We are a specialist maker of warehouse handling equipment, sold and serviced through dealers. They ask for a low driverless transport vehicle (AGV) with a plain flat deck, to carry boxes and machine parts between stations.

1. Carry 150 kg, with the load's centre up to 100 mm from the deck's middle and up to 300 mm above the deck.
2. Stay within 1,000 mm long, 650 mm wide and 370 mm high, fittings included, and weigh no more than 110 kg, for our dealers' tail lifts.
3. Turn on the spot within a 1,100 mm circle.
4. Travel at 1.2 m/s or more with full load, climb 5 per cent ramps, and cross 5 mm steps at floor joints.
5. Run an 8 hour shift on one charge, on 48 V.
6. Charge unattended at our existing dock: two sprung pins, 40 mm apart and 49 mm above the floor, 20 A.
7. Work among people on dry indoor concrete, to ISO 3691-4 and IP20. Anyone must be able to stop it from either end.
8. One person must be able to push it aside when it is switched off.
9. A dealer must be able to change the battery or a drive wheel with hand tools, without taking the body panels off.
10. We expect to sell 200 a year. It is a middle-priced product: cost matters, but a service call costs us more than a better component.
11. We are a sheet-metal and welding shop with a small machining section. There is no money for moulds or dies. Our welded frames come out up to 2 mm out of flat, and they are too big for our mills.

---

**What the floor asks of the wheels**

I budget 90 kg for the vehicle. A tally of pieces comes nearer 96 kg, so I size on 96, or 246 kg loaded. Rolling resistance at 1.5 per cent is 36 N, a 5 per cent ramp adds 121 N, and a pull-away at 0.44 m/s² adds 108 N: about 265 N in all.

The turning circle settles the layout. Steering about an axle 300 mm behind the middle would sweep a circle of about 1.5 m. So I put two independently driven wheels at mid-length and steer by their speed difference, with casters at both ends. The rounded corners and their lamps then sweep 980 mm.

Six wheels on a stiff frame don't all touch a real floor, and the ones that lift may be the driven ones. Sprung drive wheels are the usual cure, but a spring's force doesn't follow the payload. Two motor brakes of at most 1.0 N m through 15:1 give 400 N at a wheel radius of 75 mm; at a friction of 0.5 that needs 800 N on the drive wheels. Springs set to that would leave about 140 N of the empty vehicle's 940 N on four casters.

Instead, each side gets a rocker that carries its drive wheel and front caster. The pivot is 148 mm ahead of the wheel; the trailing caster touches down 132 mm ahead of the pivot. The wheel therefore takes 132/280, or 47 per cent, of what the pivot bears. The drive wheels carry about a third of the weight at any load: some 310 N empty and 785 N full. At a friction of 0.5 that grips with 390 N, against the 265 N needed.

The price is stability forward, since the body now stands on the pivots and the rear casters. Take 78 kg of body centred 47 mm behind the middle, and the payload 100 mm ahead and 300 mm up. The rear casters lift at (765 N × 195 + 1,471 N × 48) / (78 kg × 90 + 150 kg × 562) = 2.4 m/s². Brakes of 1.3 N m would give 520 N, and reducer losses and rolling drag help them, up to (520/0.9 + 36)/246 = 2.5, so an emergency stop could lift the casters. I therefore order brakes set to between 0.8 and 1.0 N m, which reach (400/0.9 + 36)/246 = 2.0 at most. I set the drives' ramps, which make the routine stops, to 1.5. Down a 5 per cent ramp that takes 246 × 1.5 + 121 − 36 = 454 N, more than the tyres hold, so they must be set lower there.

**Drives that fit under a low deck**

A motor in line with the wheel won't do: it is 118 mm long with brake and encoder, and a reducer of about 80 mm would bring it to 198 mm, with 196 mm from the rocker to the centreline. So the motor lies lengthwise, ahead of a bought right-angle reducer. A 400 W, 1.27 N m servo through 15:1 at 90 per cent gives 17 N m; the 265 N asks for 10 N m a wheel. At 178 rpm a 150 mm wheel does 1.4 m/s. The reducer's output flange has its own bearings, good for 2,400 N, so the wheel bolts straight to it and needs no axle.

The rocker is a 12 mm S235 beam with a turned boss and a caster pad welded in. It is small enough for our mill, so the reducer's register and the bush bores are cut after welding. With the payload off to one side and the rear casters nearly light, a pivot sees about 1.5 kN. Under braking the caster takes some 850 N of it, 102 mm inboard of the beam, and twists the 50 mm deep neck at 87 N m / (0.28 × 50 × 12²) = 43 MPa in shear. The pad's 28 mm tenon bends at up to 850 N × 96 mm / (28 × 12²/6) = 121 MPa; its weld's fatigue life must be worked out. Caster and wheel also tilt the boss with about 50 N m. Of the two bronze bushes on the 20 mm pin, 16 mm long and 30 mm apart, one therefore carries some 2.4 kN, or 7.6 MPa. Rubber buffers stop the rocker at 3 degrees, or 7.7 mm at the wheel.

**A frame that is allowed to be crooked**

I can't mill the frame, so nothing may depend on its flatness. It is a 6 mm base plate and two 6 mm lower decks, joined by 25 × 25 × 2 tube and 4 mm straps. Laser-cut slots and lugs locate the pieces for welding. Seat holes are drilled and reamed while the base plate is still flat. The pivot seats are milled aluminium, dowelled on.

A twisted frame would shift load from one drive wheel to the other, by my estimate about 95 N per mm. Each rear caster therefore gets a shim of 1 to 3 mm above it, chosen on wheel scales. The shims are slotted, so they slide in with the caster's screws slack.

The deck is 8 mm aluminium. The same plate in steel would add 20 kg and break the mass limit. Taking a 340 mm wide strip over the rails' 330 mm spacing, 150 kg at the centre gives 33 MPa and about 1 mm of sag. Its eight M8 screws pass through 10 mm holes, because one weldment is being screwed to another.

With no moulds, the skin is 1.5 mm sheet: two end covers rolled to a bow and two corners, and two flat side panels. The battery door's opening ends where a corner begins, so I mill it to size after rolling.

**Seeing people and stopping for them**

Two 270 degree safety scanners hang head down at opposite corners and look out through a 30 mm slot between skirt and covers. Four scanners would add only a narrow wedge close along the sides, and two in the middle of the ends would miss the sides. Each bracket sits between nuts on three studs, which take out the weld's tilt and give 4 mm of height each way.

At their weakest the spring-applied motor brakes give 320 N. They stop a centred full load from 1.4 m/s in 1.96 / (2 × 320/246) = 0.75 m on a good level floor, and in 1.96 / (2 × (320 − 121)/246) = 1.2 m down the ramp. On a slippery ramp with the load high and behind the middle, some 600 N on the drive wheels grips with only 300 N, which makes 1.96 / (2 × (300 − 121)/246) = 1.35 m. With the load off to one side as well I estimate up to 1.5 m, so the longest field is 2 m. Whether the 0.5 m left, or 0.36 s, covers the response times and the scanner's error has yet to be calculated. Each end has a stop button. For pushing, a hold-to-run button at the rear lifts both brakes, and works only with the main switch off.

**Power, leads and service**

A 48 V, 24 Ah lithium iron phosphate battery holds 1,152 Wh. At an estimated average of 130 W that would last 8.9 hours, but a vehicle run flat can't lift its brakes to be pushed. So the 24 V converter switches off while about 5 per cent is left, and stays off until the main switch has been turned off. That leaves 1,152 × 0.95 / 130 = 8.4 hours, and 58 Wh that lift both brakes, at 15 W, for more than three. It slides out sideways on acetal strips through its own door, after two clamp screws. Two brass contacts at the rear meet the dock's pins; a contactor and a diode keep them dead when away from it.

Control units sit on one aluminium plate, wired on the bench around a slotted duct. Motor leads are tied on the motor and again under the plate, with a loop between that takes the rocker's swing.

Assembly runs frame, pivot seats, drive modules, casters and shims, contacts, scanners, electronics, battery tray, skirt, covers, deck. To change a drive wheel, the dealer blocks the vehicle up, packs the hanging rocker level, reaches the eight screws one by one through the slot and a hole in the wheel guard, turning the wheel with the release button held, and drops the wheel through its bay.

**Against the brief**

- Payload of 150 kg: met by calculation at rest, on the drives' ramps and in an emergency stop. With the load 100 mm ahead and 300 mm up the rear casters lift at 2.4 m/s², and the brakes give 2.0 at most; that stop is still to be tested. For bends, with the load off to one side, a safe speed has to be set by calculation.
- Size: met, at 890 × 587 × 330 mm over antenna, contacts and hinges.
- Mass: met by estimate at 90 to 96 kg; to be weighed.
- Turning circle: met, 980 mm.
- Speed and ramp: met by calculation, 1.4 m/s, and 157 N uphill against about 300 N of grip with the load worst placed.
- 5 mm steps: only on the move, and to be tested. From a standstill the front casters need 835 N × 0.576 = 480 N, and at a friction of 0.5 the tyres hold 390 N, so that case is missed. With the load 100 mm behind the middle, the rear ones need 1,110 N × 0.576 = 640 N. When a step holds it, the computer backs the vehicle off and takes a run, at a speed to be found in the test; if none will do, it needs larger casters.
- Eight hours: 8.4 by estimate, when new; to be tested. Losing 5 per cent of capacity uses up that margin, so the battery must be larger to allow for ageing.
- Dock: the contacts match, 40 mm apart at 49 mm; the battery's maker must confirm that it takes 20 A; finding the dock unattended is to be tested.
- ISO 3691-4 and IP20: to be assessed, including stopping distances. The wheel guards hide a narrow wedge close along the sides from the scanners. Each scanner sits 242 mm from the centreline and looks past a guard's edge 215 mm along and 21.5 mm further out. Where the other scanner takes over, 730 mm along, the wedge is 242 + 73 − 290 = 25 mm wide, too thin to hide a leg. That a leg touching the side stops a turn is to be tested. The 30 mm slot admits IP20's 12.5 mm probe, so each electrical part behind it must reach IP20 by itself. Stop buttons at both ends: met.
- Pushing when off: not shown yet. Rolling takes 36 N at full load, but the reducers' drag must be measured. The brakes lift with charge in the battery. With a flat one the brakes stay on until it is changed or a charger is plugged in; that miss calls for a mechanical release. The converter's cut-off keeps back the charge to lift them; the voltage to set it to is to be found in the eight-hour test.
- Battery and wheel changes: met, with hand tools and no panel removed.
- Cost: not costed; due before release, at 200 a year. No piece needs a mould or die.

The weak spots are my own trades. Grip limits the braking: with a centred full load the braked wheels skid below a friction of about 0.5, and empty they skid on any floor. And a full load centred more than about 250 mm ahead of the middle lifts the rear casters even at rest, so a white ring on the deck, 200 mm across, marks where the load's centre must lie. The buffers end that tilt at 3 degrees, but the drive wheels lose grip, so a switch must keep the vehicle from setting off while both rear casters hang free. That need is missed. A 5 mm step under a front caster also swings its rocker, by up to 1 degree, so the switch's place, the angle at which it trips and its leads to the safety controller have to be worked out.

The model below doesn't have that switch yet. I won't release it without one.

design.py (build123d, millimetres) builds the pieces and their assembly, and ends with product, the parts list, where each made piece names the folder of its shop programs. Its other words: bodies: what moves as one, the first standing still; joins: how the copies of a body hold; joints: a tree, each at 0 in the pose drawn; stops: copies that meet at the end of a range; couples: gears, screws, belts and cables; rolls: how it runs on the floor; cables: drawn only; order: each copy with the way it comes from, and how far; show: about six seconds of the product at work; along: threaded on before the wire is fixed; carries: the load of its use; yearly: how many are made in a year; spec: the ratings, loads, sizes and flows of such a product; drives: what moves each axis; tools: tool points with their payload; tolerances: datums, sizes and fits that matter, by piece. Part 1 of 4:

FILE: design.py
"""Low-profile transport AGV for 150 kg. The front is -x, the left side -y."""

import functools
import itertools
import math

from build123d import *


# ---------------------------------------------------------------- outline and heights
LENGTH, WIDTH, HEIGHT = 875, 580, 330
BOW_R, CORNER_R = 1250, 45
TANGENT = 4  # straight between bow and corner, for the rolls
CLEARANCE = 23  # above the floor
SKIRT_TOP, BODY_BOTTOM, RIM_BOTTOM = 72, 102, 295
DECK_T, RIM_T, COVER_T, SKIRT_T = 8, 2.5, 1.5, 2
RIM_PLAY = 1.5  # a side, between the welded rim and the welded frame
RIM_OUT = RIM_T + RIM_PLAY
SEAM, OPENING_PLAY = 1, 0.4
DECK_UNDER = HEIGHT - DECK_T
COVER_H = RIM_BOTTOM - BODY_BOTTOM - SEAM

# The skin is the common inner face of covers and skirt.
SKIN_Y, SKIN_BOW_R, SKIN_CORNER_R = WIDTH / 2 - RIM_OUT, BOW_R - RIM_OUT, CORNER_R - RIM_OUT
BOW_X = BOW_R - LENGTH / 2
CORNER_Y = WIDTH / 2 - CORNER_R
BOW_ANGLE = math.asin(CORNER_Y / math.hypot(BOW_R - CORNER_R, TANGENT)) - math.atan(TANGENT / (BOW_R - CORNER_R))
CORNER_X = (BOW_R - CORNER_R) * math.cos(BOW_ANGLE) - TANGENT * math.sin(BOW_ANGLE) - BOW_X

CLEAR = {3: 3.4, 4: 4.5, 5: 5.5, 6: 6.6}  # clearance holes, ISO 273
PITCH = {3: 0.5, 4: 0.7, 5: 0.8, 6: 1, 8: 1.25}
CLINCH = {3: (4.2, 6.3, 1.5), 4: (5.4, 7.9, 2), 5: (6.4, 8.7, 2)}  # shank, body, height
SUNK = {5: (11.2, 3.1)}  # heads, ISO 10642
DOWEL_D, DOWEL_L, DOWEL_PLAY = 6, 12, 1  # the last: along its slot
DOWEL_TIGHT, DOWEL_LOOSE = DOWEL_D - 0.03, DOWEL_D + 0.03  # reamed holes
LEAD_IN = 0.5

# ---------------------------------------------------------------- skin details
DECK_SCREW_END, DECK_SCREW_SIDE = (390, 165), (170, 268)
DECK_RECESS_D, DECK_RECESS, DECK_EDGE_R = 16, 5, 2
LOADING_MARK = (180, 200, 0.2)  # a ring of film: bore, outside, thickness. The load's centre must lie within it
DECK_HOLE, SKIRT_HOLE, RIM_PIN_HOLE = 10, 5.5, 6  # wide, where one weldment is screwed to another
SEAM_X, COVER_SCREW_X, PANEL_SCREW_X = 167, 185, 162
COVER_SCREW_Z, RIM_SCREW_Z = (111, 273), 301
SKIRT_SCREW_Z, SKIRT_SCREW_Y, LAP_SCREW_X = (30, 56), 108, 7
SKIRT_TOP_W, SKIRT_EDGE_R, SKIRT_TOP_SCREW = 58, 1.5, (8, 24)  # the screw: beside the bracket's middle, and in from its face
LAP_L, LAP_T, LAP_OVER = 216, 4, 15
LAMP_Z, LAMP_D, LAMP_HOLE = 273, 29, 23
STOP_Y, STOP_Z, STOP_HOLE, RESET_Z = 207, 229, 22.5, 274
STOP_HEAD_D, STOP_HEAD_H, STOP_COLLAR_H, STOP_TRAVEL = 37, 6, 8, 4
BUTTON_D, BUTTON_HOLE, BUTTON_PITCH, BUTTON_Z = 22, 19.5, 45, 200
ANTENNA_Z, ANTENNA_HOLE = 116, 10.5
CHARGE_SOCKET_Y, CHARGE_SOCKET_D, RELEASE_Y = 130, 30, 60
WINDOW_Z, WINDOW_H, WINDOW_ANGLE, WINDOW_CROWN, WINDOW_R = 144, 35, 52, 45, 6  # the crown: the radius of its top and bottom edges
PANE_T, PANE_H, PANE_ANGLE = 1, 45, 64
OPERATOR_X, OPERATOR_Z, OPERATOR, OPERATOR_T = -270, 230, (144, 100), 2
OPERATOR_SCREWS, OPERATOR_CUT = (134, 90), (122, 88)
DISPLAY_Z, DISPLAY, DISPLAY_T, DISPLAY_SCREWS, DISPLAY_CUT = 247, (118, 52), 1.5, (103, 39), (90, 42)
GAUGE_X, GAUGE_D, GAUGE_HOLE = 53, 57, 52.6
SWITCH_X, SWITCH_OPENING, COLLAR_T, FITTING_Z = 122, 58, 1, 250
SWITCH_DEPTH, SWITCH_FRONT, SWITCH_SCREWS, SWITCH_BRACKET = 14, 40, 49, (60, 35)  # the bracket: its width, and how far it reaches down
ROCKER_SWING, ROCKER_PIVOT = 16, 4
DOOR_X, DOOR_Z, DOOR_R = (194, 366), (117, 285), 3  # the opening
DOOR_SWING = 180  # it folds back flat, so that nothing levers its hinges
RIB_L, RIB_LEG, RIB_DEPTH, DOOR_STOP_LEG = 300, 12, 18, 14
RIB_Z = (BODY_BOTTOM + SEAM / 2, BODY_BOTTOM + COVER_H - SEAM / 2)
HINGE_Z, HINGE_L, HINGE_D, HINGE_SCREWS, HINGE_OUT, LEAF_T = (149, 239), 47, 10, (29, 28), 4, 3
HINGE_X = DOOR_X[0] + SEAM / 2
LATCH_X, LATCH_Z, LATCH = 328, 223, (36, 71)
LATCH_TRAVEL, LATCH_STUDS, LATCH_OVERLAP, LATCH_RAMP = 8, 86, 3, (5, 8)  # the ramp: its width and its depth

# ---------------------------------------------------------------- frame
PLATE_T, BASE_INSET = 6, 32
BASE_TOP, CASTER_DECK_TOP = CLEARANCE + PLATE_T, BODY_BOTTOM + PLATE_T
TUBE, TUBE_WALL, TUBE_R = 25, 2, 3
BAY_X, RAIL_Y = DECK_SCREW_SIDE[0], DECK_SCREW_END[1]
RAIL_Z = DECK_UNDER - TUBE / 2
POST_L, SHORT_POST_L, SHORT_POST_X = DECK_UNDER - TUBE - CLEARANCE, BODY_BOTTOM - CLEARANCE, 305
FRONT_POST_X, FRONT_POST_Y, FRONT_POST_L = -BAY_X - TUBE, 225, DECK_UNDER - TUBE_WALL - CLEARANCE  # they lap the outriggers' front faces, ahead of the pivots
SLOT_PLAY, LUG = 0.2, (4, 3)  # a side, in the slots that locate the pieces for welding; a lug's width and height
GUSSET_L, GUSSET_H, GUSSET_TOE, GUSSET_Y, GUSSET_TAB = 90, 26, 8, 233, 20
CROSS_RAIL_L = 2 * RAIL_Y - TUBE
STRAP_T, STRAP_H, END_STRAP_W = 4, DECK_UNDER - BODY_BOTTOM, 26
STRAP_X, STRAP_WAIST_X, STRAP_WAIST_Z = (155, 193), 171, (121, 265)
OUTRIGGER_L = SKIN_Y - STRAP_T - RAIL_Y - TUBE / 2
RAIL_MITRE = math.degrees(math.asin(RAIL_Y / SKIN_BOW_R))
STRAP_SAG = END_STRAP_W ** 2 / (8 * SKIN_BOW_R)
LONG_RAIL_L = 2 * (math.sqrt(SKIN_BOW_R ** 2 - RAIL_Y ** 2) - BOW_X - (STRAP_T + STRAP_SAG) / math.cos(math.radians(RAIL_MITRE)))
BRACKET_W, BRACKET_T, BRACKET_DEPTH = 28, 4, 40
BRACKET_TOP = SKIRT_TOP - SKIRT_T
BRACKET_SAG = BRACKET_W ** 2 / (8 * SKIN_BOW_R)
DECK_INSET, DECK_WINDOW, DECK_WINDOW_AT = 6, (188, 68), (301, 56)
ROCKER_BAY_X, ROCKER_BAY_Y, ROCKER_BAY_CUT, DECK_TONGUE_X = -348, (44, 215), 69, -176
RIVET_NUT_D, RIVET_NUT_L, DRIVER_HOLE = 11, 17, 11

# ---------------------------------------------------------------- running gear
WHEEL_D, WHEEL_W, TRACK, TREAD, TREAD_R = 150, 45, 470, 12, 4
AXLE_Z = WHEEL_D / 2
WHEEL_Y = (TRACK - WHEEL_W) / 2
WHEEL_BAY_X, WHEEL_BAY_Y = (-80, 86), 168
HUB_D, HUB_RECESS_D, HUB_PILOT_DEPTH, HUB_WEB_T = WHEEL_D - 2 * TREAD, 112, 3, 10
RATIO = 15
FLANGE_D, FLANGE_T, FLANGE_PCD, REGISTER_D, REGISTER_L = 86, 4, 79, 64, 7  # reducer, size 64
OUTPUT_L, OUTPUT_PILOT_D, OUTPUT_TAP, WHEEL_PCD = 19.5, 40, 8, 31.5  # its output flange, ISO 9409-1
REDUCER_D, REDUCER_REACH, REDUCER_INPUT = 70, 80, 58
SHAFT_D, SHAFT_L, SPIGOT_D, SPIGOT_L = 14, 30, 50, 3  # motor, 60 frame
MOTOR_FRAME, MOTOR_PCD, MOTOR_FLANGE_T, MOTOR_L, BRAKE_L, ENCODER_L = 60, 70, 7, 68, 28, 22
MOTOR_PLUG_L, MOTOR_LEAD_H = 14, 8  # angled plugs: how far they and their leads stand off the motor
# On each side a rocker carries the drive wheel and the front caster. They share what its pivot bears about evenly, so grip grows with the load.
# The body stands on the pivots and the rear casters. With 150 kg whose centre is 100 ahead of the middle and 300 above the deck,
# the rear casters stay down to 2.4 m/s2; the brakes give 2.0 at most, and the drives' ramps 1.5.
PIVOT_X, PIVOT_Z, ARM_SWING = -148, 68, 3
ARM_Y = WHEEL_Y + HUB_PILOT_DEPTH - OUTPUT_L  # the beam's inboard face
BEAM_T, BEAM_HUB_D, BEAM_EYE_D, BEAM_BACK_Z, BEAM_HEEL_X, BEAM_NECK_X = 12, 92, 54, 96, -248, -195
NOSE_X, NOSE_H, TAIL_X, TAIL_H, TENON_L = (-276, -232), 36, 116, 16, 28
CASTER_H = 100
SHIM_T = BODY_BOTTOM - CASTER_H  # over each rear caster
BEAM_Y, NOSE_Z = ARM_Y + BEAM_T / 2, CASTER_H + BEAM_T / 2
CASTER_PAD = (66, 92)
BOSS_D, BOSS_NECK_D, BOSS_IN, BOSS_OUT = 40, 34, 24, 16  # its lengths each way from the beam's inboard face
BUFFER_D, BUFFER_H, BUFFER_X = 25, 15, (-232, 102)
PIN_D, BUSH_D, BUSH_L, BUSH_FLANGE_D, BUSH_FLANGE_T = 20, 26, 16, 32, 3  # ISO 2795
SEAT_L, SEAT_W, SEAT_FOOT, CHEEK_L, CHEEK_LEAD = 56, 72, 10, 32, 1
SEAT_GAP = BOSS_IN + BOSS_OUT + 2 * BUSH_FLANGE_T + 0.4
SEAT_Y, PIVOT_H = ARM_Y + (BOSS_OUT - BOSS_IN) / 2, PIVOT_Z - BASE_TOP
SEAT_H = PIVOT_H + PIN_D
SEAT_HOLES_X, SEAT_SCREW_Y, SEAT_DOWEL_Y = 22, (-4, 26), 11  # the screws stand each side of the beam; a driver reaches the front ones through the outrigger
SET_SCREW_Y = (SEAT_W + SEAT_GAP) / 4
PIN_HEAD_D, PIN_HEAD_T, PIN_GROOVE_D, PIN_GROOVE_W, CENTRE_D = 26, 4, 18, 7, 3
GUARD_Y, GUARD_T, GUARD_TOP, GUARD_BOTTOM, GUARD_ROOF = 262, 1.5, 167, 74, (168, 52)
GUARD_EAR, GUARD_EAR_L, GUARD_SCREW = (126, 150), 24, (138, 248)
FRONT_CASTER, REAR_CASTER, CASTER_D, CASTER_TRAIL, CASTER_BAY_D = (-305, 100), (290, 170), 75, 25, 146
CASTER_PLATE, CASTER_PLATE_R, CASTER_HOLES, CASTER_PLATE_T, CASTER_WHEEL_W, CASTER_WHEEL_Y = (70, 95), 8, (45, 73), 4, 20, 16
TIP_RELIEF = 8  # over a caster screw, whose tip is flush with the caster deck, or 1 proud with the thinnest shim

# ---------------------------------------------------------------- scanners, battery, electronics
SCANNER_AT, SCANNER_Z, SCANNER_D = (365, 242), SKIRT_TOP + 5, 90
SCANNER_HEAD_H, SCANNER_H, SCANNER_R, SCANNER_BACK = 36, 105, 42, 50
SCANNER_SCREWS, SCANNER_SCREW_Z, SCANNER_NOTCH_R = (36, 32), 78, SCANNER_D / 2 + 2
MOUNT_T, MOUNT_X, MOUNT_W, MOUNT_FORK, MOUNT_UPRIGHT = 4, (-35, 29), 126, 88, (56, 66)  # the scanner's bracket
MOUNT_STUD_X, MOUNT_STUD_Y, LEVEL_STUD_L, LEVEL_NUT_H, LEVEL_TRAVEL = (-25, 20), 54, 30, 3, 4  # the travel is each way
MOUNT_Z = CASTER_DECK_TOP + LEVEL_TRAVEL + LEVEL_NUT_H
BATTERY_X, BATTERY_Y, BATTERY = 283, -245, (124, 370, 150)
TRAY_T, TRAY_PLAY, TRAY_H, TRAY_EAR, CLAMP_SCREWS, CLAMP_Z, CLAMP = 2, 1, 46, 22, 150, 138, (162, 24, 3)
FLARE_L, FLARE_H, FLARE_ANGLE = 30, 22, 20
SLIDE, SLIDE_PITCH, SLIDE_SCREW_Y = (22, 396, 10), 88, (-228, -105, 105)
SLIDE_OUT, SLIDE_RAMP = 32, (28, 6)  # how far they reach toward the door; the ramp's length and rise
BATTERY_Z = CASTER_DECK_TOP + TRAY_T + SLIDE[2]
BATTERY_PIN_D, BATTERY_PIN_L, BATTERY_PIN_PITCH, BATTERY_PLAY = 10, 14, 60, 1
BATTERY_FLOAT = 2  # up or down at its pins and over its toe, for the scatter of the strips' thickness and the tray's bend
PAD, PAD_FITTED = (40, 24, 8), 5.5
CONTACT_Y, CONTACT_Z, CONTACT_D, CONTACT_HEAD, CONTACT_STEM, CONTACT_HOLE = 20, 49, 24, 8, 28, 30
BLOCK_X, BLOCK, BLOCK_WALL, BLOCK_FOOT, BLOCK_SCREWS = 432, (60, 92, 36), 14, 10, (386, 36)
SHELF_X, SHELF_W, SHELF_T, SHELF_LIP, STANDOFF_L = (-408, 208), 296, 3, 20, 40
SHELF_Z = CASTER_DECK_TOP + STANDOFF_L
SHELF_TOP = SHELF_Z + SHELF_T
STANDOFF_X, STANDOFF_Y, MIDDLE_STANDOFF = (-397, 196), 131, (-196, -26)
MOTOR_SLOT_X, MOTOR_SLOT_Y, MOTOR_SLOT, MOTOR_SLOT_R, TRIM = -130, 40, (80, 28), 12, 2
CHARGE_HOLE_AT, CHARGE_HOLE_D, COAX_HOLE_AT, COAX_HOLE_D = (134, 70), 26, (-397, 0), 12
BOARD_X, BOARD_Y, BOARD, BOARD_T, BOARD_R, BOARD_LIFT, BOARD_HOLES = -257, -85, (90, 150), 1.6, 3, 12, (80, 140)
BOARD_Z = SHELF_Z + BOARD_LIFT
EAR, EAR_T, PLUG_H = 12, 3, 12

# The harness lies in a slotted duct along the plate's middle, and is tied wherever it leaves the plate
DUCT_X, DUCT, DUCT_WALL, DUCT_SLOT, DUCT_PITCH, DUCT_SILL, DUCT_SCREW_PITCH = -42, (480, 40, 100), 2, 8, 12.5, 20, 140
DUCT_SLOTS, DUCT_LIP, LID_T = int(DUCT[0] / DUCT_PITCH), (0.6, 1.5), 1.2
TIE_HOLE, TIE_STEM, TIE_RIB, TIE_HEAD, TIE_W, TIE_T = 4.8, 7.5, (0.5, 1.5), (8, 3), 4.8, 1.2
TIE_LOOPS = {"Lead tie": 4.1, "Floor tie": 11, "Post tie": 11, "Plate tie": 11, "Front loom tie": 12.5, "Rear loom tie": 15.5}  # one kind of tie, pulled tight on so much
LAMP_TIE_X, LOOM_TIE_X, CROSS_TIE_Y, FLOOR_TIE_X, FLOOR_TIE_Y = (355, 300, 245), (300, 245), 95, (320, 255, 190), 35
BATTERY_TIE_Z, MOTOR_TIE_X = 260, -78

# Control units: length, width, height, distance across their screws, and their plugs on top
UNITS = {
    "Servo drive": (120, 84, 36, 60, {"motor": (4, 0), "brake": (28, 0), "encoder": (-46, 0), "plus": (52, -28), "minus": (52, 28), "safe": (-22, -28), "bus in": (-22, 28), "bus out": (16, 28),
                                      "logic in": (-52, -28), "logic out": (16, -28), "encoder out": (-52, 28)}),
    "Computer": (136, 100, 52, 76, {name: (16 * k - 22, -38) for k, name in enumerate(["board", "supply", "drives", "inertial", "battery", "network"])}),
    "Safety controller": (66, 82, 42, 0, {name: (x, y) for x, column in (
        (-25, ["supply", "reset", "front stop", "front scanner", "network"]), (-12, ["release", "charger", "rear stop", "rear scanner"]),
        (12, ["brake coils", "brake mirror", "left drive", "left encoder", "right encoder"]), (25, ["first coil", "first mirror", "second coil", "second mirror", "right drive"]))
        for y, name in zip((-32, -16, 0, 16, 32), column)}),
    "Network switch": (78, 28, 44, 0, {name: (13 * k - 32.5, 0) for k, name in enumerate(["computer", "front scanner", "safety", "wireless", "supply", "rear scanner"])}),
    "Wireless client": (72, 64, 26, 0, {"supply": (-24, -20), "network": (24, -20), "antenna": (24, 20)}),
    "Inertial sensor": (36, 36, 20, 0, {"bus": (0, 0)}),
    "Converter": (104, 76, 38, 52, {"plus": (-14, -24), "minus": (14, -24), "gauge": (42, -24), "out": (-42, -24)}),
    "Contactor": (40, 46, 50, 0, {"in": (-10, -15), "out": (-10, 15), "second out": (10, 15), "precharge": (-10, 0), "coil": (10, -15), "mirror": (10, 0)}),
    "Precharge resistor": (50, 20, 16, 0, {"in": (17, 0), "out": (-17, 0)}),
    "Charge diode": (56, 30, 22, 0, {"dock": (7, 0), "socket": (21, 0), "minus": (-7, 0), "out": (-21, 0)}),
    "Brake relay": (50, 40, 30, 0, {name: (x, y) for y, row in ((10, ["coils", "left out", "right out"]), (-10, ["mirror", "left in", "right in"])) for x, name in zip((-16, 0, 16), row)}),
    "Brake release": (92, 40, 26, 0, {name: (15 * k - 37.5, y) for y, row in ((-10, ["left brake", "right brake", "signal", "front stop", "rear stop", "button"]),
                                                                             (10, ["left in", "right in", "switch", "plus", "minus"])) for k, name in enumerate(row)}),
    "Fuse holder": (60, 28, 24, 0, {"in": (22, 0), "out": (7, 0), "charge": (-7, 0), "release": (-22, 0)}),
    "Control fuse holder": (50, 24, 20, 0, {"in": (17, 0), "out": (-17, 0)}),
    "Minus block": (104, 22, 16, 0, {name: (15 * k - 45, 0) for k, name in enumerate(["left drive", "right drive", "release", "converter", "diode", "charge", "battery"])}),
}
UNIT_AT = {
    "Servo drive": [(-106, -100, 0), (-106, 100, 0)],
    "Computer": [(-338, 58, 90)],
    "Safety controller": [(-236, 68, 0)],
    "Network switch": [(-234, 126, 0)],
    "Wireless client": [(-370, -72, 90)],
    "Inertial sensor": [(4, -42, 0)],
    "Converter": [(38, 104, 0)],
    "Contactor": [(164, -106, 0), (164, -46, 0), (146, 116, 0)],
    "Precharge resistor": [(88, -77, 0)],
    "Charge diode": [(150, 39, 0)],
    "Brake relay": [(78, -44, 0)],
    "Brake release": [(34, 44, 0)],
    "Fuse holder": [(94, -128, 0)],
    "Control fuse holder": [(10, -128, 0)],
    "Minus block": [(38, -101, 0)],
}
# Sockets of the I/O board, from its middle
SOCKET_X = 37
SOCKETS = {name: (side * SOCKET_X, y) for side, row in (
    (-1, {"front left lamp": -57, "white button": -42, "green button": -27, "yellow button": -12, "display": 12, "bus": 27, "front right lamp": 42}),
    (1, {"rear left lamp": -57, "rear right lamp": -42, "charge coil": -27, "supply": -12, "drives": 11, "computer": 23, "safety": 35, "switch": 47, "wireless": 59})) for name, y in row.items()}

LOW = (Align.CENTER, Align.CENTER, Align.MIN)
HIGH = (Align.CENTER, Align.CENTER, Align.MAX)
SIDES = (-1, 1)
ENDS = (Location(), Rot(0, 0, 180))  # the front's scanner and stop button repeat at the rear, turned half round
UP, DOWN = (0, 0, 1), (0, 0, -1)
FAR = 2 * LENGTH


# ---------------------------------------------------------------- places
def facing(point, normal):
    """A place whose z is the normal; on an upright face its y points up."""
    across = Vector(UP).cross(Vector(normal))
    return Location(Plane(point, across if across.length > 0.01 else (1, 0, 0), normal))


def on_side(x, z, out=0, side=-1):
    return facing((x, side * (SKIN_Y + out), z), (0, side, 0))


def on_bow(y, z, out=0):
    angle = math.asin(y / SKIN_BOW_R)
    normal = Vector(-math.cos(angle), math.sin(angle), 0)
    return facing(Vector(BOW_X, 0, z) + normal * (SKIN_BOW_R + out), normal)


def on_corner(side, z, out=0):
    normal = Vector(-1, side, 0).normalized()
    return facing(Vector(-CORNER_X, side * CORNER_Y, z) + normal * (SKIN_CORNER_R + out), normal)


def grid(length, width):
    return [Pos(i * length / 2, j * width / 2) for i in SIDES for j in SIDES]


def circle_of(diameter, count, start=0):
    return [Rot(0, 0, start + k * 360 / count) * Pos(diameter / 2, 0) for k in range(count)]


def lift(z):
    return Pos(0, 0, z)


FLIP = Rot(180, 0, 0)
DRIVES = [Location(Plane((0, 0, AXLE_Z), (1, 0, 0), (0, side, 0))) for side in SIDES]  # z runs outward along the axle
ARMS = [drive * lift(ARM_Y) for drive in DRIVES]
MOTOR_ON_REDUCER = Location(Plane((-REDUCER_INPUT, 0, -REDUCER_REACH), (0, 0, -1), (1, 0, 0)))
MOTORS = [arm * MOTOR_ON_REDUCER for arm in ARMS]
PIVOTS = [facing((PIVOT_X, side * ARM_Y, PIVOT_Z), (0, side, 0)) for side in SIDES]
SEATS = [Pos(PIVOT_X, side * SEAT_Y, BASE_TOP) * Rot(0, 0, 90 - 90 * side) for side in SIDES]
BUFFERS = [Pos(x, side * BEAM_Y) for side in SIDES for x in BUFFER_X]
CASTERS = [Pos(x, side * y) for x, y in (FRONT_CASTER, REAR_CASTER) for side in SIDES]
FRONT_POSTS, POSTS = ([Pos(x, side * y) for side in SIDES] for x, y in ((FRONT_POST_X, FRONT_POST_Y), (BAY_X, RAIL_Y)))
SHORT_POSTS = [Pos(i * SHORT_POST_X, 0) for i in SIDES]
GUSSETS = [facing((FRONT_POST_X + TUBE / 2, side * GUSSET_Y, BASE_TOP), (0, -1, 0)) for side in SIDES]
SCANNERS = [end * Pos(-SCANNER_AT[0], -SCANNER_AT[1], SCANNER_Z) * Rot(0, 0, 225) for end in ENDS]
MOUNTS = [scanner * Pos(-SCANNER_BACK, 0, MOUNT_Z - SCANNER_Z) * Rot(0, 0, 180) for scanner in SCANNERS]
MOUNT_STUDS = [*(Pos(MOUNT_STUD_X[0], side * MOUNT_STUD_Y) for side in SIDES), Pos(MOUNT_STUD_X[1], 0)]
DECK_SCREWS = grid(2 * DECK_SCREW_END[0], 2 * DECK_SCREW_END[1]) + grid(2 * DECK_SCREW_SIDE[0], 2 * DECK_SCREW_SIDE[1])
COVER_SCREWS = [place for z in COVER_SCREW_Z for side in SIDES for place in (on_bow(side * RAIL_Y, z, COVER_T), on_side(-COVER_SCREW_X, z, COVER_T, side))]
PANEL_SCREWS = [on_side(i * PANEL_SCREW_X, z, COVER_T) for i in SIDES for z in COVER_SCREW_Z]
RIM_SCREWS = [on_side(i * COVER_SCREW_X, RIM_SCREW_Z, RIM_OUT) for i in SIDES]
SKIRT_SCREWS = [place for z in SKIRT_SCREW_Z for place in (*(on_bow(side * SKIRT_SCREW_Y, z, SKIRT_T) for side in SIDES), on_side(-COVER_SCREW_X, z, SKIRT_T, 1))]
LONG_SKIRT_SCREWS = [on_side(-COVER_SCREW_X, z, SKIRT_T) for z in SKIRT_SCREW_Z]  # through the lap strip too
LAP_SCREWS = [on_side(LAP_SCREW_X, z, SKIRT_T) for z in SKIRT_SCREW_Z]
LAP_SETBACK = {-1: LAP_T, 1: 0}  # the lap strip lies between skirt and bracket on one side of each half
SKIRT_TOP_SCREWS = [Pos(-COVER_SCREW_X - SKIRT_TOP_SCREW[0], side * (SKIN_Y - LAP_SETBACK[side] - SKIRT_TOP_SCREW[1])) for side in SIDES]
BRACKETS = [place for side in SIDES for place in (on_bow(side * SKIRT_SCREW_Y, BRACKET_TOP, -BRACKET_SAG), on_side(-COVER_SCREW_X, BRACKET_TOP, -LAP_SETBACK[side], side))]
END_STRAPS = [on_bow(side * RAIL_Y, BODY_BOTTOM, -STRAP_T - STRAP_SAG) for side in SIDES]
OPERATOR_AT = on_side(OPERATOR_X, OPERATOR_Z, COVER_T)
DISPLAY_AT = Pos(0, DISPLAY_Z - OPERATOR_Z, OPERATOR_T)
BUTTONS = [Pos(k * BUTTON_PITCH, BUTTON_Z - OPERATOR_Z, OPERATOR_T) for k in (-1, 0, 1)]
LAMPS = [end * on_corner(side, LAMP_Z, COVER_T) for end in ENDS for side in SIDES]
STOPS = [end * on_bow(-STOP_Y, STOP_Z, COVER_T) for end in ENDS]
RESET_AT, ANTENNA_AT = on_bow(-STOP_Y, RESET_Z, COVER_T), on_bow(0, ANTENNA_Z, COVER_T)
RELEASE_AT, CHARGE_SOCKET_AT = ENDS[1] * on_bow(-RELEASE_Y, RESET_Z, COVER_T), ENDS[1] * on_bow(-CHARGE_SOCKET_Y, STOP_Z, COVER_T)
GAUGE_AT, SWITCH_AT = on_side(GAUGE_X, FITTING_Z, COVER_T), on_side(SWITCH_X, FITTING_Z, -SWITCH_DEPTH)
HINGES = [on_side(HINGE_X, z) for z in HINGE_Z]
LATCH_AT = on_side(LATCH_X, LATCH_Z)
BATTERY_AT = Pos(BATTERY_X, BATTERY_Y, BATTERY_Z)
SLIDE_SCREWS = [Pos(BATTERY_X + i * SLIDE_PITCH / 2, y) for i in SIDES for y in SLIDE_SCREW_Y]
STANDOFFS = [Pos(*MIDDLE_STANDOFF), *(Pos(x, side * STANDOFF_Y) for x in STANDOFF_X for side in SIDES)]
CONTACTS = [facing((BLOCK_X, side * CONTACT_Y, CONTACT_Z), (1, 0, 0)) for side in SIDES]
BOARD_HOLE_PLACES = [Pos(i * BOARD_HOLES[0] / 2, j * BOARD_HOLES[1] / 2) for i in SIDES for j in (-1, 0, 1)]
BOARD_AT = Pos(BOARD_X, BOARD_Y) * Rot(0, 0, 90)
BOARD_SCREWS = [BOARD_AT * place for place in BOARD_HOLE_PLACES]
MOTOR_SLOTS = [Pos(MOTOR_SLOT_X, side * MOTOR_SLOT_Y) for side in SIDES]
DUCT_AT = Pos(DUCT_X, 0, SHELF_TOP)
DUCT_HOLES = [Pos((k - 1.5) * DUCT_SCREW_PITCH, 0) for k in range(4)]
DUCT_SCREWS = [Pos(DUCT_X, 0) * place for place in DUCT_HOLES]


def tie_at(point, normal, along):
    """A tie's place: it stands on a face, and its leads run along its x."""
    return Location(Plane(point, along, normal))


def under_rail(x, y, along):
    return tie_at((x, y, DECK_UNDER - TUBE), DOWN, along)


def rail_ties(side, places):
    """At the rear: along a long rail toward the middle, and then inward under the cross rail."""
    return [*(under_rail(x, side * RAIL_Y, (-1, 0, 0)) for x in places), under_rail(BAY_X, side * CROSS_TIE_Y, (0, -side, 0))]


LOOM_TIES, LAMP_TIES = ([[end * tie for tie in ties] for end in ENDS[::-1]] for ties in (rail_ties(1, LOOM_TIE_X), rail_ties(-1, LAMP_TIE_X)))  # front, rear
GAUGE_TIE, SWITCH_TIE = (under_rail(x, -RAIL_Y, (0, 1, 0)) for x in (GAUGE_X, SWITCH_X))
PANEL_TIE = tie_at((FRONT_POST_X - TUBE / 2, -FRONT_POST_Y, BUTTON_Z), (-1, 0, 0), (0, 1, 0))
BATTERY_TIE = tie_at((BAY_X - TUBE / 2, -RAIL_Y, BATTERY_TIE_Z), (-1, 0, 0), (0, 1, 0))
FLOOR_TIES = [tie_at((x, FLOOR_TIE_Y, BASE_TOP), UP, (-1, 0, 0)) for x in FLOOR_TIE_X]
SHELF_TIES = [tie_at((MOTOR_TIE_X, side * MOTOR_SLOT_Y, SHELF_Z), DOWN, (-1, 0, 0)) for side in SIDES]
MOTOR_TIES = [motor * lift(MOTOR_TIE_X + REDUCER_INPUT) for motor in MOTORS]
TIES = {"Lead tie": [*LAMP_TIES[0], *LAMP_TIES[1], GAUGE_TIE, SWITCH_TIE], "Floor tie": FLOOR_TIES, "Post tie": [PANEL_TIE, BATTERY_TIE], "Plate tie": SHELF_TIES,
        "Front loom tie": LOOM_TIES[0], "Rear loom tie": LOOM_TIES[1]}


def unit_places(name):
    return [Pos(x, y, SHELF_TOP) * Rot(0, 0, turn) for x, y, turn in UNIT_AT[name]]


def unit_holes(name):
    length, _, _, across, _ = UNITS[name]
    return grid(length + EAR, across) if across else [Pos(i * (length + EAR) / 2, 0) for i in SIDES]


UNIT_SCREWS = [place * hole for name in UNITS for place in unit_places(name) for hole in unit_holes(name)]


# ---------------------------------------------------------------- shared features
@functools.cache
def plan(out):
    """The robot's outline, so far outside the skin."""
    bow, corner = SKIN_BOW_R + out, SKIN_CORNER_R + out
    normal = Vector(math.cos(BOW_ANGLE), math.sin(BOW_ANGLE))
    bow_end, corner_start = Vector(-BOW_X, 0) + normal * bow, Vector(CORNER_X, CORNER_Y) + normal * corner
    with BuildSketch() as outline:
        with BuildLine():
            RadiusArc((bow_end.X, -bow_end.Y), bow_end, -bow)
            for side in SIDES:
                Line((bow_end.X, side * bow_end.Y), (corner_start.X, side * corner_start.Y))
                RadiusArc((corner_start.X, side * corner_start.Y), (CORNER_X, side * (SKIN_Y + out)), -side * corner)
                Line((CORNER_X, side * (SKIN_Y + out)), (0, side * (SKIN_Y + out)))
            mirror(about=Plane.YZ)
        make_face()
    return outline.sketch


@functools.cache
def inner_plan(inset, corner):
    """The outline well inside the skin, with corners of its own."""
    with BuildSketch() as outline:
        Rectangle(LENGTH, 2 * (SKIN_Y - inset))
        for side in SIDES:
            with Locations((side * BOW_X, 0)):
                Circle(SKIN_BOW_R - inset, mode=Mode.INTERSECT)
        fillet([v for v in outline.vertices() if abs(v.Y) > 1], corner)
    return outline.sketch


def front_wall(thickness, bottom, height, end_x):
    """Sheet rolled round the front of the skin, with both legs ending at end_x."""
    with BuildPart() as wall:
        with BuildSketch(Plane.XY.offset(bottom)):
            add(plan(thickness))
            add(plan(0), mode=Mode.SUBTRACT)
            with Locations((end_x, 0)):
                Rectangle(FAR, FAR, align=(Align.MIN, Align.CENTER), mode=Mode.SUBTRACT)
        extrude(amount=height)
    return wall.part


def flange(edge, along, toward, width, height, t, angle=90):
    """A bend of inside radius t with its leg. edge: the middle of the sheet's end, on the bend's outer face."""
    with BuildPart() as bend:
        with BuildSketch(Plane(edge, along, Vector(along).cross(Vector(toward)))):
            with Locations((0, 2 * t)):
                Circle(2 * t)
                Circle(t, mode=Mode.SUBTRACT)
            leg = Pos(0, 2 * t) * Rot(0, 0, angle) * Pos(0, -2 * t)
            Rectangle(2 * t, 2 * t, align=Align.MIN, mode=Mode.INTERSECT)
            with Locations(leg):
                Rectangle(4 * t, 4 * t, align=(Align.MIN, Align.CENTER), mode=Mode.SUBTRACT)
                Rectangle(height - 2 * t, t, align=Align.MIN)
        extrude(amount=width / 2, both=True)
    return bend.part


def pierce(places, diameter, reach=10):
    """Holes through a sheet at these places."""
    with Locations(*places):
        Cylinder(diameter / 2, 2 * reach, mode=Mode.SUBTRACT)


def drill(places, diameter, depth):
    """Holes down from these places."""
    with Locations(*places):
        Cylinder(diameter / 2, depth, align=HIGH, mode=Mode.SUBTRACT)


def opening(place, length, height, radius, reach=10):
    """A rounded opening through a sheet."""
    with BuildSketch(Plane(place)) as shape:
        RectangleRounded(length, height, radius)
    extrude(shape.sketch, amount=reach, both=True, mode=Mode.SUBTRACT)


def turned(*points):
    """A round body from its half section, (radius, z)."""
    with BuildPart() as body:
        with BuildSketch(Plane.XZ):
            Polygon(*points, align=None)
        revolve(axis=Axis.Z)
    return body.part


def ring(bore, outside, width, lead=0):
    a, b = bore / 2, outside / 2
    if lead:
        return turned((a + lead, 0), (b - lead, 0), (b, lead), (b, width - lead), (b - lead, width), (a + lead, width), (a, width - lead), (a, lead))
    return turned((a, 0), (b, 0), (b, width), (a, width))


def square_tube(length, plane=Plane.XY):
    with BuildPart() as tube:
        with BuildSketch(plane):
            RectangleRounded(TUBE, TUBE, TUBE_R)
            RectangleRounded(TUBE - 2 * TUBE_WALL, TUBE - 2 * TUBE_WALL, TUBE_R - TUBE_WALL, mode=Mode.SUBTRACT)
        extrude(amount=length / 2, both=True)
    return tube.part


def corner_sector(inner, outer, height, angle):
    """Part of a ring about z, centred on +x."""
    with BuildPart() as sector:
        with BuildSketch(Plane.XZ.rotated((0, 0, -angle / 2))):
            with Locations(((inner + outer) / 2, 0)):
                Rectangle(outer - inner, height)
        revolve(axis=Axis.Z, revolution_arc=angle)
    return sector.part


CORNER_AXIS = Pos(-CORNER_X, -CORNER_Y, WINDOW_Z) * Rot(0, 0, 225)


# ---------------------------------------------------------------- deck
def make_deck_plate():
    with BuildPart() as deck:
        extrude(plan(RIM_OUT), amount=DECK_T, dir=UP)
        fillet(deck.edges().group_by(Axis.Z)[-1], DECK_EDGE_R)
        with Locations(*[lift(DECK_T) * place for place in DECK_SCREWS]):
            CounterBoreHole(DECK_HOLE / 2, DECK_RECESS_D / 2, DECK_RECESS, DECK_T)
    return deck.part


def make_deck_rim():
    """One side with its corners and one bow. Two are butt-welded into a ring, and ground flush.
    Its screws are tapped in it; their tips stand in wide holes of the side straps, and keep an unbolted deck on the frame."""
    normal = Vector(math.cos(BOW_ANGLE), -math.sin(BOW_ANGLE))
    joint = Vector(CORNER_X, -CORNER_Y) + normal * SKIN_CORNER_R + Vector(-normal.Y, normal.X) * TANGENT / 2
    with BuildPart() as rim:
        with BuildSketch():
            add(plan(RIM_OUT))
            add(plan(RIM_PLAY), mode=Mode.SUBTRACT)
            Polygon(joint - normal * 10, joint + normal * 10, (FAR, FAR), (-FAR, FAR), -joint - normal * 10, -joint + normal * 10, align=None, mode=Mode.SUBTRACT)
        extrude(amount=DECK_UNDER - RIM_BOTTOM)
        pierce([lift(-RIM_BOTTOM) * place for place in RIM_SCREWS], 3)
    return rim.part


# ---------------------------------------------------------------- covers
@functools.cache
def end_cover():
    """What the front and rear covers share: screws, lamps, stop button and the scanner's status window."""
    with BuildPart(mode=Mode.PRIVATE) as window:
        add(corner_sector(SKIN_CORNER_R - 5, SKIN_CORNER_R + 5, 2 * WINDOW_H, WINDOW_ANGLE))
        with BuildSketch(Plane.YZ):
            Rectangle(2 * WINDOW_CROWN, WINDOW_H + 2)
            for j in SIDES:
                with Locations((0, j * (WINDOW_CROWN - WINDOW_H / 2))):
                    Circle(WINDOW_CROWN, mode=Mode.INTERSECT)
        extrude(amount=2 * CORNER_R, mode=Mode.INTERSECT)
        fillet(window.edges().group_by(SortBy.LENGTH)[0], WINDOW_R)
    with BuildPart() as cover:
        add(front_wall(COVER_T, BODY_BOTTOM, COVER_H, -SEAM_X - SEAM / 2))
        pierce(COVER_SCREWS, CLEAR[4])
        pierce(LAMPS[:2], LAMP_HOLE)
        pierce(STOPS[:1], STOP_HOLE)
        add(CORNER_AXIS * window.part, mode=Mode.SUBTRACT)
    return cover.part


def make_front_cover():
    with BuildPart() as cover:
        add(end_cover())
        pierce([RESET_AT], BUTTON_HOLE)
        pierce([ANTENNA_AT], ANTENNA_HOLE)
        opening(OPERATOR_AT, *OPERATOR_CUT, 6)
        pierce([OPERATOR_AT * place for place in grid(*OPERATOR_SCREWS)], CLINCH[3][0])
    return cover.part


DOOR_AT = on_side(sum(DOOR_X) / 2, sum(DOOR_Z) / 2)
DOOR_OPENING = (DOOR_X[1] - DOOR_X[0], DOOR_Z[1] - DOOR_Z[0])


def hinge_holes(leaf):
    return [Pos(leaf * HINGE_SCREWS[0] / 2, j * HINGE_SCREWS[1] / 2) for j in SIDES]


def closed_rear_cover():
    """The rear cover without the door's opening."""
    with BuildPart() as cover:
        add(end_cover())
        pierce([ENDS[1] * RELEASE_AT], BUTTON_HOLE)
        pierce([ENDS[1] * CHARGE_SOCKET_AT], STOP_HOLE)
        for hinge in HINGES:
            opening(ENDS[1] * hinge, HINGE_D + 2 * SEAM, HINGE_L + 2 * SEAM, 1)
        pierce([ENDS[1] * hinge * hole for hinge in HINGES for hole in hinge_holes(-1)], CLEAR[3])
    return cover.part


def make_rear_cover():
    """Drawn as the front cover is, and fitted turned half round. The door's opening ends at a corner, so it is milled to size after rolling."""
    with BuildPart() as cover:
        add(closed_rear_cover())
        opening(ENDS[1] * DOOR_AT, *DOOR_OPENING, DOOR_R)
    return cover.part


def make_door():
    local = DOOR_AT.inverse()
    with BuildPart() as door:
        with BuildSketch():
            RectangleRounded(DOOR_OPENING[0] - 2 * SEAM, DOOR_OPENING[1] - 2 * SEAM, DOOR_R - SEAM)
        extrude(amount=COVER_T)
        for hinge in HINGES:
            opening(local * hinge, HINGE_D + 2 * SEAM, HINGE_L + 2 * SEAM, 1)
        opening(local * LATCH_AT, LATCH[0] + 2 * OPENING_PLAY, LATCH[1] + 2 * OPENING_PLAY, 2)
        pierce([local * hinge * hole for hinge in HINGES for hole in hinge_holes(1)], CLEAR[3])
        pierce([local * LATCH_AT * Pos(0, j * LATCH_STUDS / 2) for j in SIDES], 3)
    return door.part


def edge_angle(length, leg):
    """One leg lies behind a cover, on z = 0. The other points inward, with its outer face on y = 0."""
    t = COVER_T
    with BuildPart() as angle:
        with Locations((0, -2 * t, 0)):
            Box(length, leg - 2 * t, t, align=(Align.CENTER, Align.MAX, Align.MAX))
        add(flange((0, -2 * t, 0), (0, 1, 0), DOWN, length, RIB_DEPTH, t))
    return angle.part


def make_door_stop():
    """The door shuts against it, and it stiffens the strip above the opening"""
    return edge_angle(DOOR_OPENING[0], DOOR_STOP_LEG)


def make_panel_rib():
    """Stiffens the top or bottom edge of a side panel"""
    return edge_angle(RIB_L, RIB_LEG)


PANEL_AT = on_side(0, BODY_BOTTOM + COVER_H / 2)
PANEL_RIBS = [on_side(0, RIB_Z[0]) * Rot(0, 0, 180), on_side(0, RIB_Z[1])]


def make_right_panel():
    with BuildPart() as panel:
        Box(2 * SEAM_X - SEAM, COVER_H, COVER_T, align=LOW)
        pierce([PANEL_AT.inverse() * place for place in PANEL_SCREWS], CLEAR[4])
    return panel.part


def make_left_panel():
    with BuildPart() as panel:
        add(make_right_panel())
        pierce([PANEL_AT.inverse() * GAUGE_AT], GAUGE_HOLE)
        pierce([PANEL_AT.inverse() * on_side(SWITCH_X, FITTING_Z)], SWITCH_OPENING)
    return panel.part


def make_switch_bracket():
    """A Z that sets the main switch back behind its opening. Its foot is welded to the panel and its top edge to the rib. Its face is z = 0."""
    t, (width, below) = COVER_T, SWITCH_BRACKET
    with BuildPart() as bracket:
        with Locations((0, -below)):
            Box(width, below + RIB_Z[1] - t - FITTING_Z, t, align=(Align.CENTER, Align.MIN, Align.MAX))
        add(flange((0, -below, -t), (0, -1, 0), UP, width, SWITCH_DEPTH - t, t))
        add(flange((0, -below - t, SWITCH_DEPTH - 2 * t), UP, (0, -1, 0), width, 22, t))
        opening(Location(), SWITCH_FRONT + 2 * OPENING_PLAY, SWITCH_FRONT + 2 * OPENING_PLAY, 5, 2)
        pierce([Pos(0, j * SWITCH_SCREWS / 2) for j in SIDES], CLEAR[3], 2)
    return bracket.part


def make_switch_collar():
    """Lines the recess between the panel and the switch's bracket."""
    return ring(SWITCH_OPENING, SWITCH_OPENING + 2 * COLLAR_T, SWITCH_DEPTH)


def make_operator_plate():
    with BuildPart() as plate:
        with BuildSketch():
            RectangleRounded(*OPERATOR, 4)
        extrude(amount=OPERATOR_T)
        opening(DISPLAY_AT, *DISPLAY_CUT, 2)
        pierce(BUTTONS, BUTTON_HOLE)
        pierce(grid(*OPERATOR_SCREWS), CLEAR[3])
        pierce([DISPLAY_AT * place for place in grid(*DISPLAY_SCREWS)], CLINCH[3][0])
    return plate.part


def make_status_window():
    """A pane bent to the inside of the corner."""
    inner = SKIN_CORNER_R - PANE_T
    with BuildPart() as pane:
        add(corner_sector(inner, SKIN_CORNER_R, PANE_H, PANE_ANGLE))
    return pane.part


# ---------------------------------------------------------------- skirt
def make_front_skirt():
    with BuildPart() as wall:
        add(front_wall(SKIRT_T, CLEARANCE, BRACKET_TOP - CLEARANCE, -SEAM / 2))
        pierce(SKIRT_SCREWS + LONG_SKIRT_SCREWS + [ENDS[1] * place for place in LAP_SCREWS], SKIRT_HOLE)
    return wall.part


def make_rear_skirt():
    """Drawn as the front skirt is, and fitted turned half round."""
    with BuildPart() as wall:
        add(make_front_skirt())
        pierce([ENDS[1] * place for place in CONTACTS], CONTACT_HOLE)
    return wall.part


def make_skirt_top():
    """It lies on the wall, and its rounded edge blends the two."""
    with BuildPart() as top:
        extrude(plan(SKIRT_T), amount=SKIRT_T, dir=UP)
        fillet(top.edges().group_by(Axis.Z)[-1], SKIRT_EDGE_R)
        with BuildSketch():
            add(inner_plan(SKIRT_TOP_W, 40))
            RectangleRounded(2 * STRAP_X[0], 2 * GUARD_Y, 8)  # round wheel and pivot
            RectangleRounded(TUBE + 8 - 2 * FRONT_POST_X, 2 * FRONT_POST_Y + TUBE + 8, 4)  # round the posts
            with Locations((-SEAM / 2, 0)):
                Rectangle(FAR, FAR, align=(Align.MIN, Align.CENTER))
        extrude(amount=SKIRT_T, mode=Mode.SUBTRACT)
        pierce(SKIRT_TOP_SCREWS, SKIRT_HOLE)
    return top.part


LAP_Z = sum(SKIRT_SCREW_Z) / 2
LAP_AT = on_side(LAP_OVER - LAP_L / 2, LAP_Z, -LAP_T)


def make_lap_strip():
    """Stitch-welded inside one leg of each skirt half; the other half screws to its end"""
    with BuildPart() as strip:
        with BuildSketch():
            RectangleRounded(LAP_L, 2 * (LAP_Z - CLEARANCE - 0.5), 2)
        extrude(amount=LAP_T)
        pierce([LAP_AT.inverse() * place for place in LAP_SCREWS], 4)
        pierce([LAP_AT.inverse() * place for place in LONG_SKIRT_SCREWS], SKIRT_HOLE)
    return strip.part


def make_skirt_bracket():
    """An arch whose inner leg is let into the base plate's edge. Its outer leg is z = 0 and its top y = 0"""
    t = BRACKET_T
    with BuildPart() as bracket:
        with Locations((0, -t / 2, -BRACKET_DEPTH / 2)):
            Box(BRACKET_W, t, BRACKET_DEPTH - 4 * t)
        add(flange((0, 0, -2 * t), UP, (0, -1, 0), BRACKET_W, BRACKET_TOP - CLEARANCE, t))
        add(flange((0, 0, 2 * t - BRACKET_DEPTH), DOWN, (0, -1, 0), BRACKET_W, BRACKET_TOP - CLEARANCE, t))
        pierce([Pos(0, z - BRACKET_TOP) for z in SKIRT_SCREW_Z], 4, 2 * t)
        pierce([facing((i * SKIRT_TOP_SCREW[0], 0, -SKIRT_TOP_SCREW[1]), (0, 1, 0)) for i in SIDES], 4, 2 * t)
    return bracket.part


# ---------------------------------------------------------------- welded frame
def flat(place):
    return Pos(place.position.X, place.position.Y)


def in_plan(place):
    """A place on an upright face, seen from above: its x points outward."""
    normal = place.z_axis.direction
    return flat(place) * Rot(0, 0, math.degrees(math.atan2(normal.Y, normal.X)))


SEAT_SCREWS = [Pos(i * SEAT_HOLES_X, y) for i in SIDES for y in SEAT_SCREW_Y]
SEAT_DOWELS = [Pos(i * SEAT_HOLES_X, SEAT_DOWEL_Y) for i in SIDES]
SEAT_SCREW_PLACES = [seat * place for seat in SEATS for place in SEAT_SCREWS]
SEAT_DOWEL_PLACES = [seat * place for seat in SEATS for place in SEAT_DOWELS]
BLOCK_SCREW_PLACES = [Pos(BLOCK_SCREWS[0], side * BLOCK_SCREWS[1]) for side in SIDES]
CASTER_SCREWS = [caster * place for caster in CASTERS for place in grid(*CASTER_HOLES)]
GUARD_SCREWS = grid(2 * GUARD_SCREW[0], 2 * GUARD_SCREW[1])
FRONT_POSTS_AT, POSTS_AT = ([lift(CLEARANCE + length / 2) * place for place in places] for length, places in ((FRONT_POST_L, FRONT_POSTS), (POST_L, POSTS)))
CROSS_RAIL_HOLES = [Pos(side * CROSS_TIE_Y, 0, -TUBE / 2) * FLIP for side in SIDES]
LONG_RAIL_HOLES = [Pos(x, 0, -TUBE / 2) * FLIP for x in (*LOOM_TIE_X, *(-x for x in (*LAMP_TIE_X, GAUGE_X, SWITCH_X)))]
TUBE_SLOT = TUBE + 2 * SLOT_PLAY
OUTWARD = (Align.MIN, Align.CENTER)

def make_base_plate():
    """Posts, gussets and skirt brackets stand in its slots, flush with its underside."""
    with BuildPart() as plate:
        with BuildSketch():
            add(inner_plan(BASE_INSET, 50))
            with Locations(*CASTERS):
                Circle(CASTER_BAY_D / 2, mode=Mode.SUBTRACT)
            with Locations(*[(sum(WHEEL_BAY_X) / 2, side * (WHEEL_BAY_Y + WHEEL_D / 2)) for side in SIDES]):
                RectangleRounded(WHEEL_BAY_X[1] - WHEEL_BAY_X[0], WHEEL_D, 12, mode=Mode.SUBTRACT)
            with Locations(*FRONT_POSTS, *POSTS, *SHORT_POSTS):
                RectangleRounded(TUBE_SLOT, TUBE_SLOT, TUBE_R, mode=Mode.SUBTRACT)
            with Locations(*[flat(gusset) * Pos(GUSSET_L / 2, 0) for gusset in GUSSETS]):
                Rectangle(GUSSET_TAB + 2 * SLOT_PLAY, PLATE_T + 2 * SLOT_PLAY, mode=Mode.SUBTRACT)
            with Locations(*[in_plan(end * bracket) * Pos(-BRACKET_DEPTH, 0) for end in ENDS for bracket in BRACKETS]):
                Rectangle(BRACKET_DEPTH, BRACKET_W + 2 * SLOT_PLAY, align=OUTWARD, mode=Mode.SUBTRACT)
        extrude(amount=PLATE_T)
        pierce([*map(flat, SEAT_SCREW_PLACES), *BUFFERS], 6)
        pierce(map(flat, SEAT_DOWEL_PLACES), DOWEL_TIGHT)
        pierce(BLOCK_SCREW_PLACES, 5)
        pierce(map(flat, FLOOR_TIES), TIE_HOLE)
    return plate.part


@functools.cache
def lower_deck():
    """What both lower decks share, drawn at the front: lugs that locate four straps, a tongue for each wheel guard, and the scanner's notch and studs."""
    straps = [(in_plan(on_side(-sum(STRAP_X) / 2, 0, -STRAP_T, side)), STRAP_X[1] - STRAP_X[0]) for side in SIDES] + [(in_plan(strap), END_STRAP_W) for strap in END_STRAPS]
    with BuildPart() as deck:
        with BuildSketch():
            add(plan(-DECK_INSET))
            with Locations((-STRAP_X[0], 0)):
                Rectangle(FAR, FAR, align=OUTWARD, mode=Mode.SUBTRACT)
            for place, width in straps:
                with Locations(place * Pos(LUG[1], 0)):
                    Rectangle(4 * LUG[1], width + 2 * LUG[0], align=(Align.MAX, Align.CENTER))
                with Locations(place):
                    Rectangle(STRAP_T, width + 2 * SLOT_PLAY, align=OUTWARD, mode=Mode.SUBTRACT)
            with Locations(*[place * Pos(-GUARD_EAR_L / 2, 0) for place in GUARD_SCREWS[:2]]):
                RectangleRounded(2 * GUARD_EAR_L, GUARD_EAR_L - 2, 3)
            with Locations(flat(SCANNERS[0]) * Rot(0, 0, 225)):
                Circle(SCANNER_NOTCH_R, mode=Mode.SUBTRACT)
                Rectangle(SCANNER_D, 2 * SCANNER_NOTCH_R, align=OUTWARD, mode=Mode.SUBTRACT)
        extrude(amount=PLATE_T)
        pierce([flat(MOUNTS[0] * place) for place in MOUNT_STUDS], 6)
        pierce(GUARD_SCREWS[:2], 4)
        pierce(SKIRT_TOP_SCREWS, DRIVER_HOLE)
    return deck.part


def make_front_deck():
    """The floor of the front bay. The rockers' caster pads swing in its two openings."""
    (y0, y1), x0, cut = ROCKER_BAY_Y, ROCKER_BAY_X, ROCKER_BAY_CUT
    half = [(DECK_TONGUE_X, y0), (x0, y0), (x0, y1 - cut), (x0 + cut, y1), (0, y1)]
    with BuildPart() as deck:
        add(lower_deck())
        with BuildSketch() as bays:
            Polygon(*half[::-1], *[(x, -y) for x, y in half], align=None)
            fillet([v for v in bays.vertices() if v.X < 0], 8)
            with Locations(*[(FRONT_POST_X - TUBE_SLOT / 2, side * (FRONT_POST_Y - TUBE / 2)) for side in SIDES]):
                Rectangle(4 * TUBE, 2 * TUBE, align=OUTWARD)
            with Locations(flat(ANTENNA_AT)):
                RectangleRounded(44, 30, 6)
        extrude(amount=PLATE_T, mode=Mode.SUBTRACT)
        pierce(STANDOFFS[:3], 5)
    return deck.part


def make_caster_deck():
    """Carries the rear casters and the battery. Drawn as the front deck is, and fitted turned half round."""
    with BuildPart() as deck:
        add(lower_deck())
        with BuildSketch():
            with Locations((-BAY_X - TUBE / 2, 0)):
                Rectangle(FAR, 2 * RAIL_Y + TUBE_SLOT, align=OUTWARD)
            with Locations(*[(-DECK_WINDOW_AT[0], side * DECK_WINDOW_AT[1]) for side in SIDES]):
                RectangleRounded(*DECK_WINDOW, 8)
        extrude(amount=PLATE_T, mode=Mode.SUBTRACT)
        pierce([ENDS[1] * place for place in CASTER_SCREWS[8:]], 6)
        pierce([ENDS[1] * place for place in STANDOFFS[3:] + SLIDE_SCREWS], 5)
    return deck.part


def make_caster_shim():
    """Takes out the welded frame's twist. Each rear caster gets one of 1 to 3, in steps of 0.5, so that on a flat floor both drive wheels bear alike.
    Its slots slide over the caster's screws from inboard while they are slack"""
    with BuildPart() as shim:
        with BuildSketch():
            RectangleRounded(*CASTER_PLATE, CASTER_PLATE_R)
            with Locations(*[(i * CASTER_HOLES[0] / 2, CASTER_HOLES[1] / 2) for i in SIDES]):
                SlotCenterToCenter(2 * CASTER_HOLES[1], CLEAR[6], rotation=90, mode=Mode.SUBTRACT)
        extrude(amount=SHIM_T)
    return shim.part


def make_post_gusset():
    """Leads a pivot's load from the base plate into the front post."""
    with BuildPart() as gusset:
        with BuildSketch():
            Polygon((0, 0), (GUSSET_L, 0), (GUSSET_L, GUSSET_TOE), (GUSSET_TOE, GUSSET_H), (0, GUSSET_H), align=None)
            with Locations((GUSSET_L / 2, 0)):
                Rectangle(GUSSET_TAB, 2 * PLATE_T)
        extrude(amount=PLATE_T / 2, both=True)
    return gusset.part


def make_front_post():
    with BuildPart() as post:
        add(square_tube(FRONT_POST_L))
        drill([FRONT_POSTS_AT[0].inverse() * PANEL_TIE], TIE_HOLE, TUBE / 2)
    return post.part


def make_post():
    with BuildPart() as post:
        add(square_tube(POST_L))
        drill([POSTS_AT[0].inverse() * BATTERY_TIE], TIE_HOLE, TUBE / 2)
    return post.part


def make_short_post():
    return square_tube(SHORT_POST_L)


def make_cross_rail():
    with BuildPart() as rail:
        add(square_tube(CROSS_RAIL_L, Plane.YZ))
        drill(CROSS_RAIL_HOLES, TIE_HOLE, TUBE / 2)
    return rail.part


def make_long_rail():
    """Its ends are mitred to the bows; +y is outboard."""
    with BuildPart() as rail:
        add(square_tube(LENGTH, Plane.YZ))
        for end in SIDES:
            with Locations(Pos(end * LONG_RAIL_L / 2, 0) * Rot(0, 0, 90 - end * (90 - RAIL_MITRE))):
                Box(4 * TUBE, 4 * TUBE, 4 * TUBE, align=(Align.MIN, Align.CENTER, Align.CENTER), mode=Mode.SUBTRACT)
        drill([Pos(end * DECK_SCREW_END[0], 0, TUBE / 2) for end in SIDES], RIVET_NUT_D, TUBE / 2)
        drill(LONG_RAIL_HOLES, TIE_HOLE, TUBE / 2)
    return rail.part


OUTRIGGER_Y = RAIL_Y + TUBE / 2 + OUTRIGGER_L / 2
OUTRIGGER_ACCESS = [Pos(SEAT_Y + y - OUTRIGGER_Y, 0) for y in SEAT_SCREW_Y]  # over the pivot seats' front screws


def make_outrigger():
    with BuildPart() as tube:
        add(square_tube(OUTRIGGER_L, Plane.YZ))
        drill([Pos(DECK_SCREW_SIDE[1] - OUTRIGGER_Y, 0, TUBE / 2)], RIVET_NUT_D, TUBE / 2)
        pierce(OUTRIGGER_ACCESS, DRIVER_HOLE, TUBE)
    return tube.part


def make_side_strap():
    """Joins outrigger and lower deck behind a seam of the covers. Its waist clears the door's hinges."""
    (x0, x1), (z0, z1) = STRAP_X, (z - BODY_BOTTOM for z in STRAP_WAIST_Z)
    with BuildPart() as strap:
        with BuildSketch() as outline:
            Polygon((x0, 0), (x1, 0), (x1, z0), (STRAP_WAIST_X, z0), (STRAP_WAIST_X, z1), (x1, z1), (x1, STRAP_H), (x0, STRAP_H), align=None)
            fillet([v for v in outline.vertices() if 0 < v.Y < STRAP_H], 2)
        extrude(amount=STRAP_T / 2, both=True)
        pierce([Pos(x, z - BODY_BOTTOM) for x in (PANEL_SCREW_X, COVER_SCREW_X) for z in COVER_SCREW_Z], 4)
        pierce([Pos(COVER_SCREW_X, RIM_SCREW_Z - BODY_BOTTOM)], RIM_PIN_HOLE)
    return strap.part


def make_end_strap():
    with BuildPart() as strap:
        Box(END_STRAP_W, STRAP_H, STRAP_T, align=(Align.CENTER, Align.MIN, Align.MIN))
        pierce([Pos(0, z - BODY_BOTTOM) for z in COVER_SCREW_Z], 4)
    return strap.part


# ---------------------------------------------------------------- drive modules
FLANGE_HOLES = circle_of(FLANGE_PCD, 8, 22.5)
REDUCER_SCREWS = FLANGE_HOLES[:3] + FLANGE_HOLES[5:]  # the input neck hides the other two holes from a driver
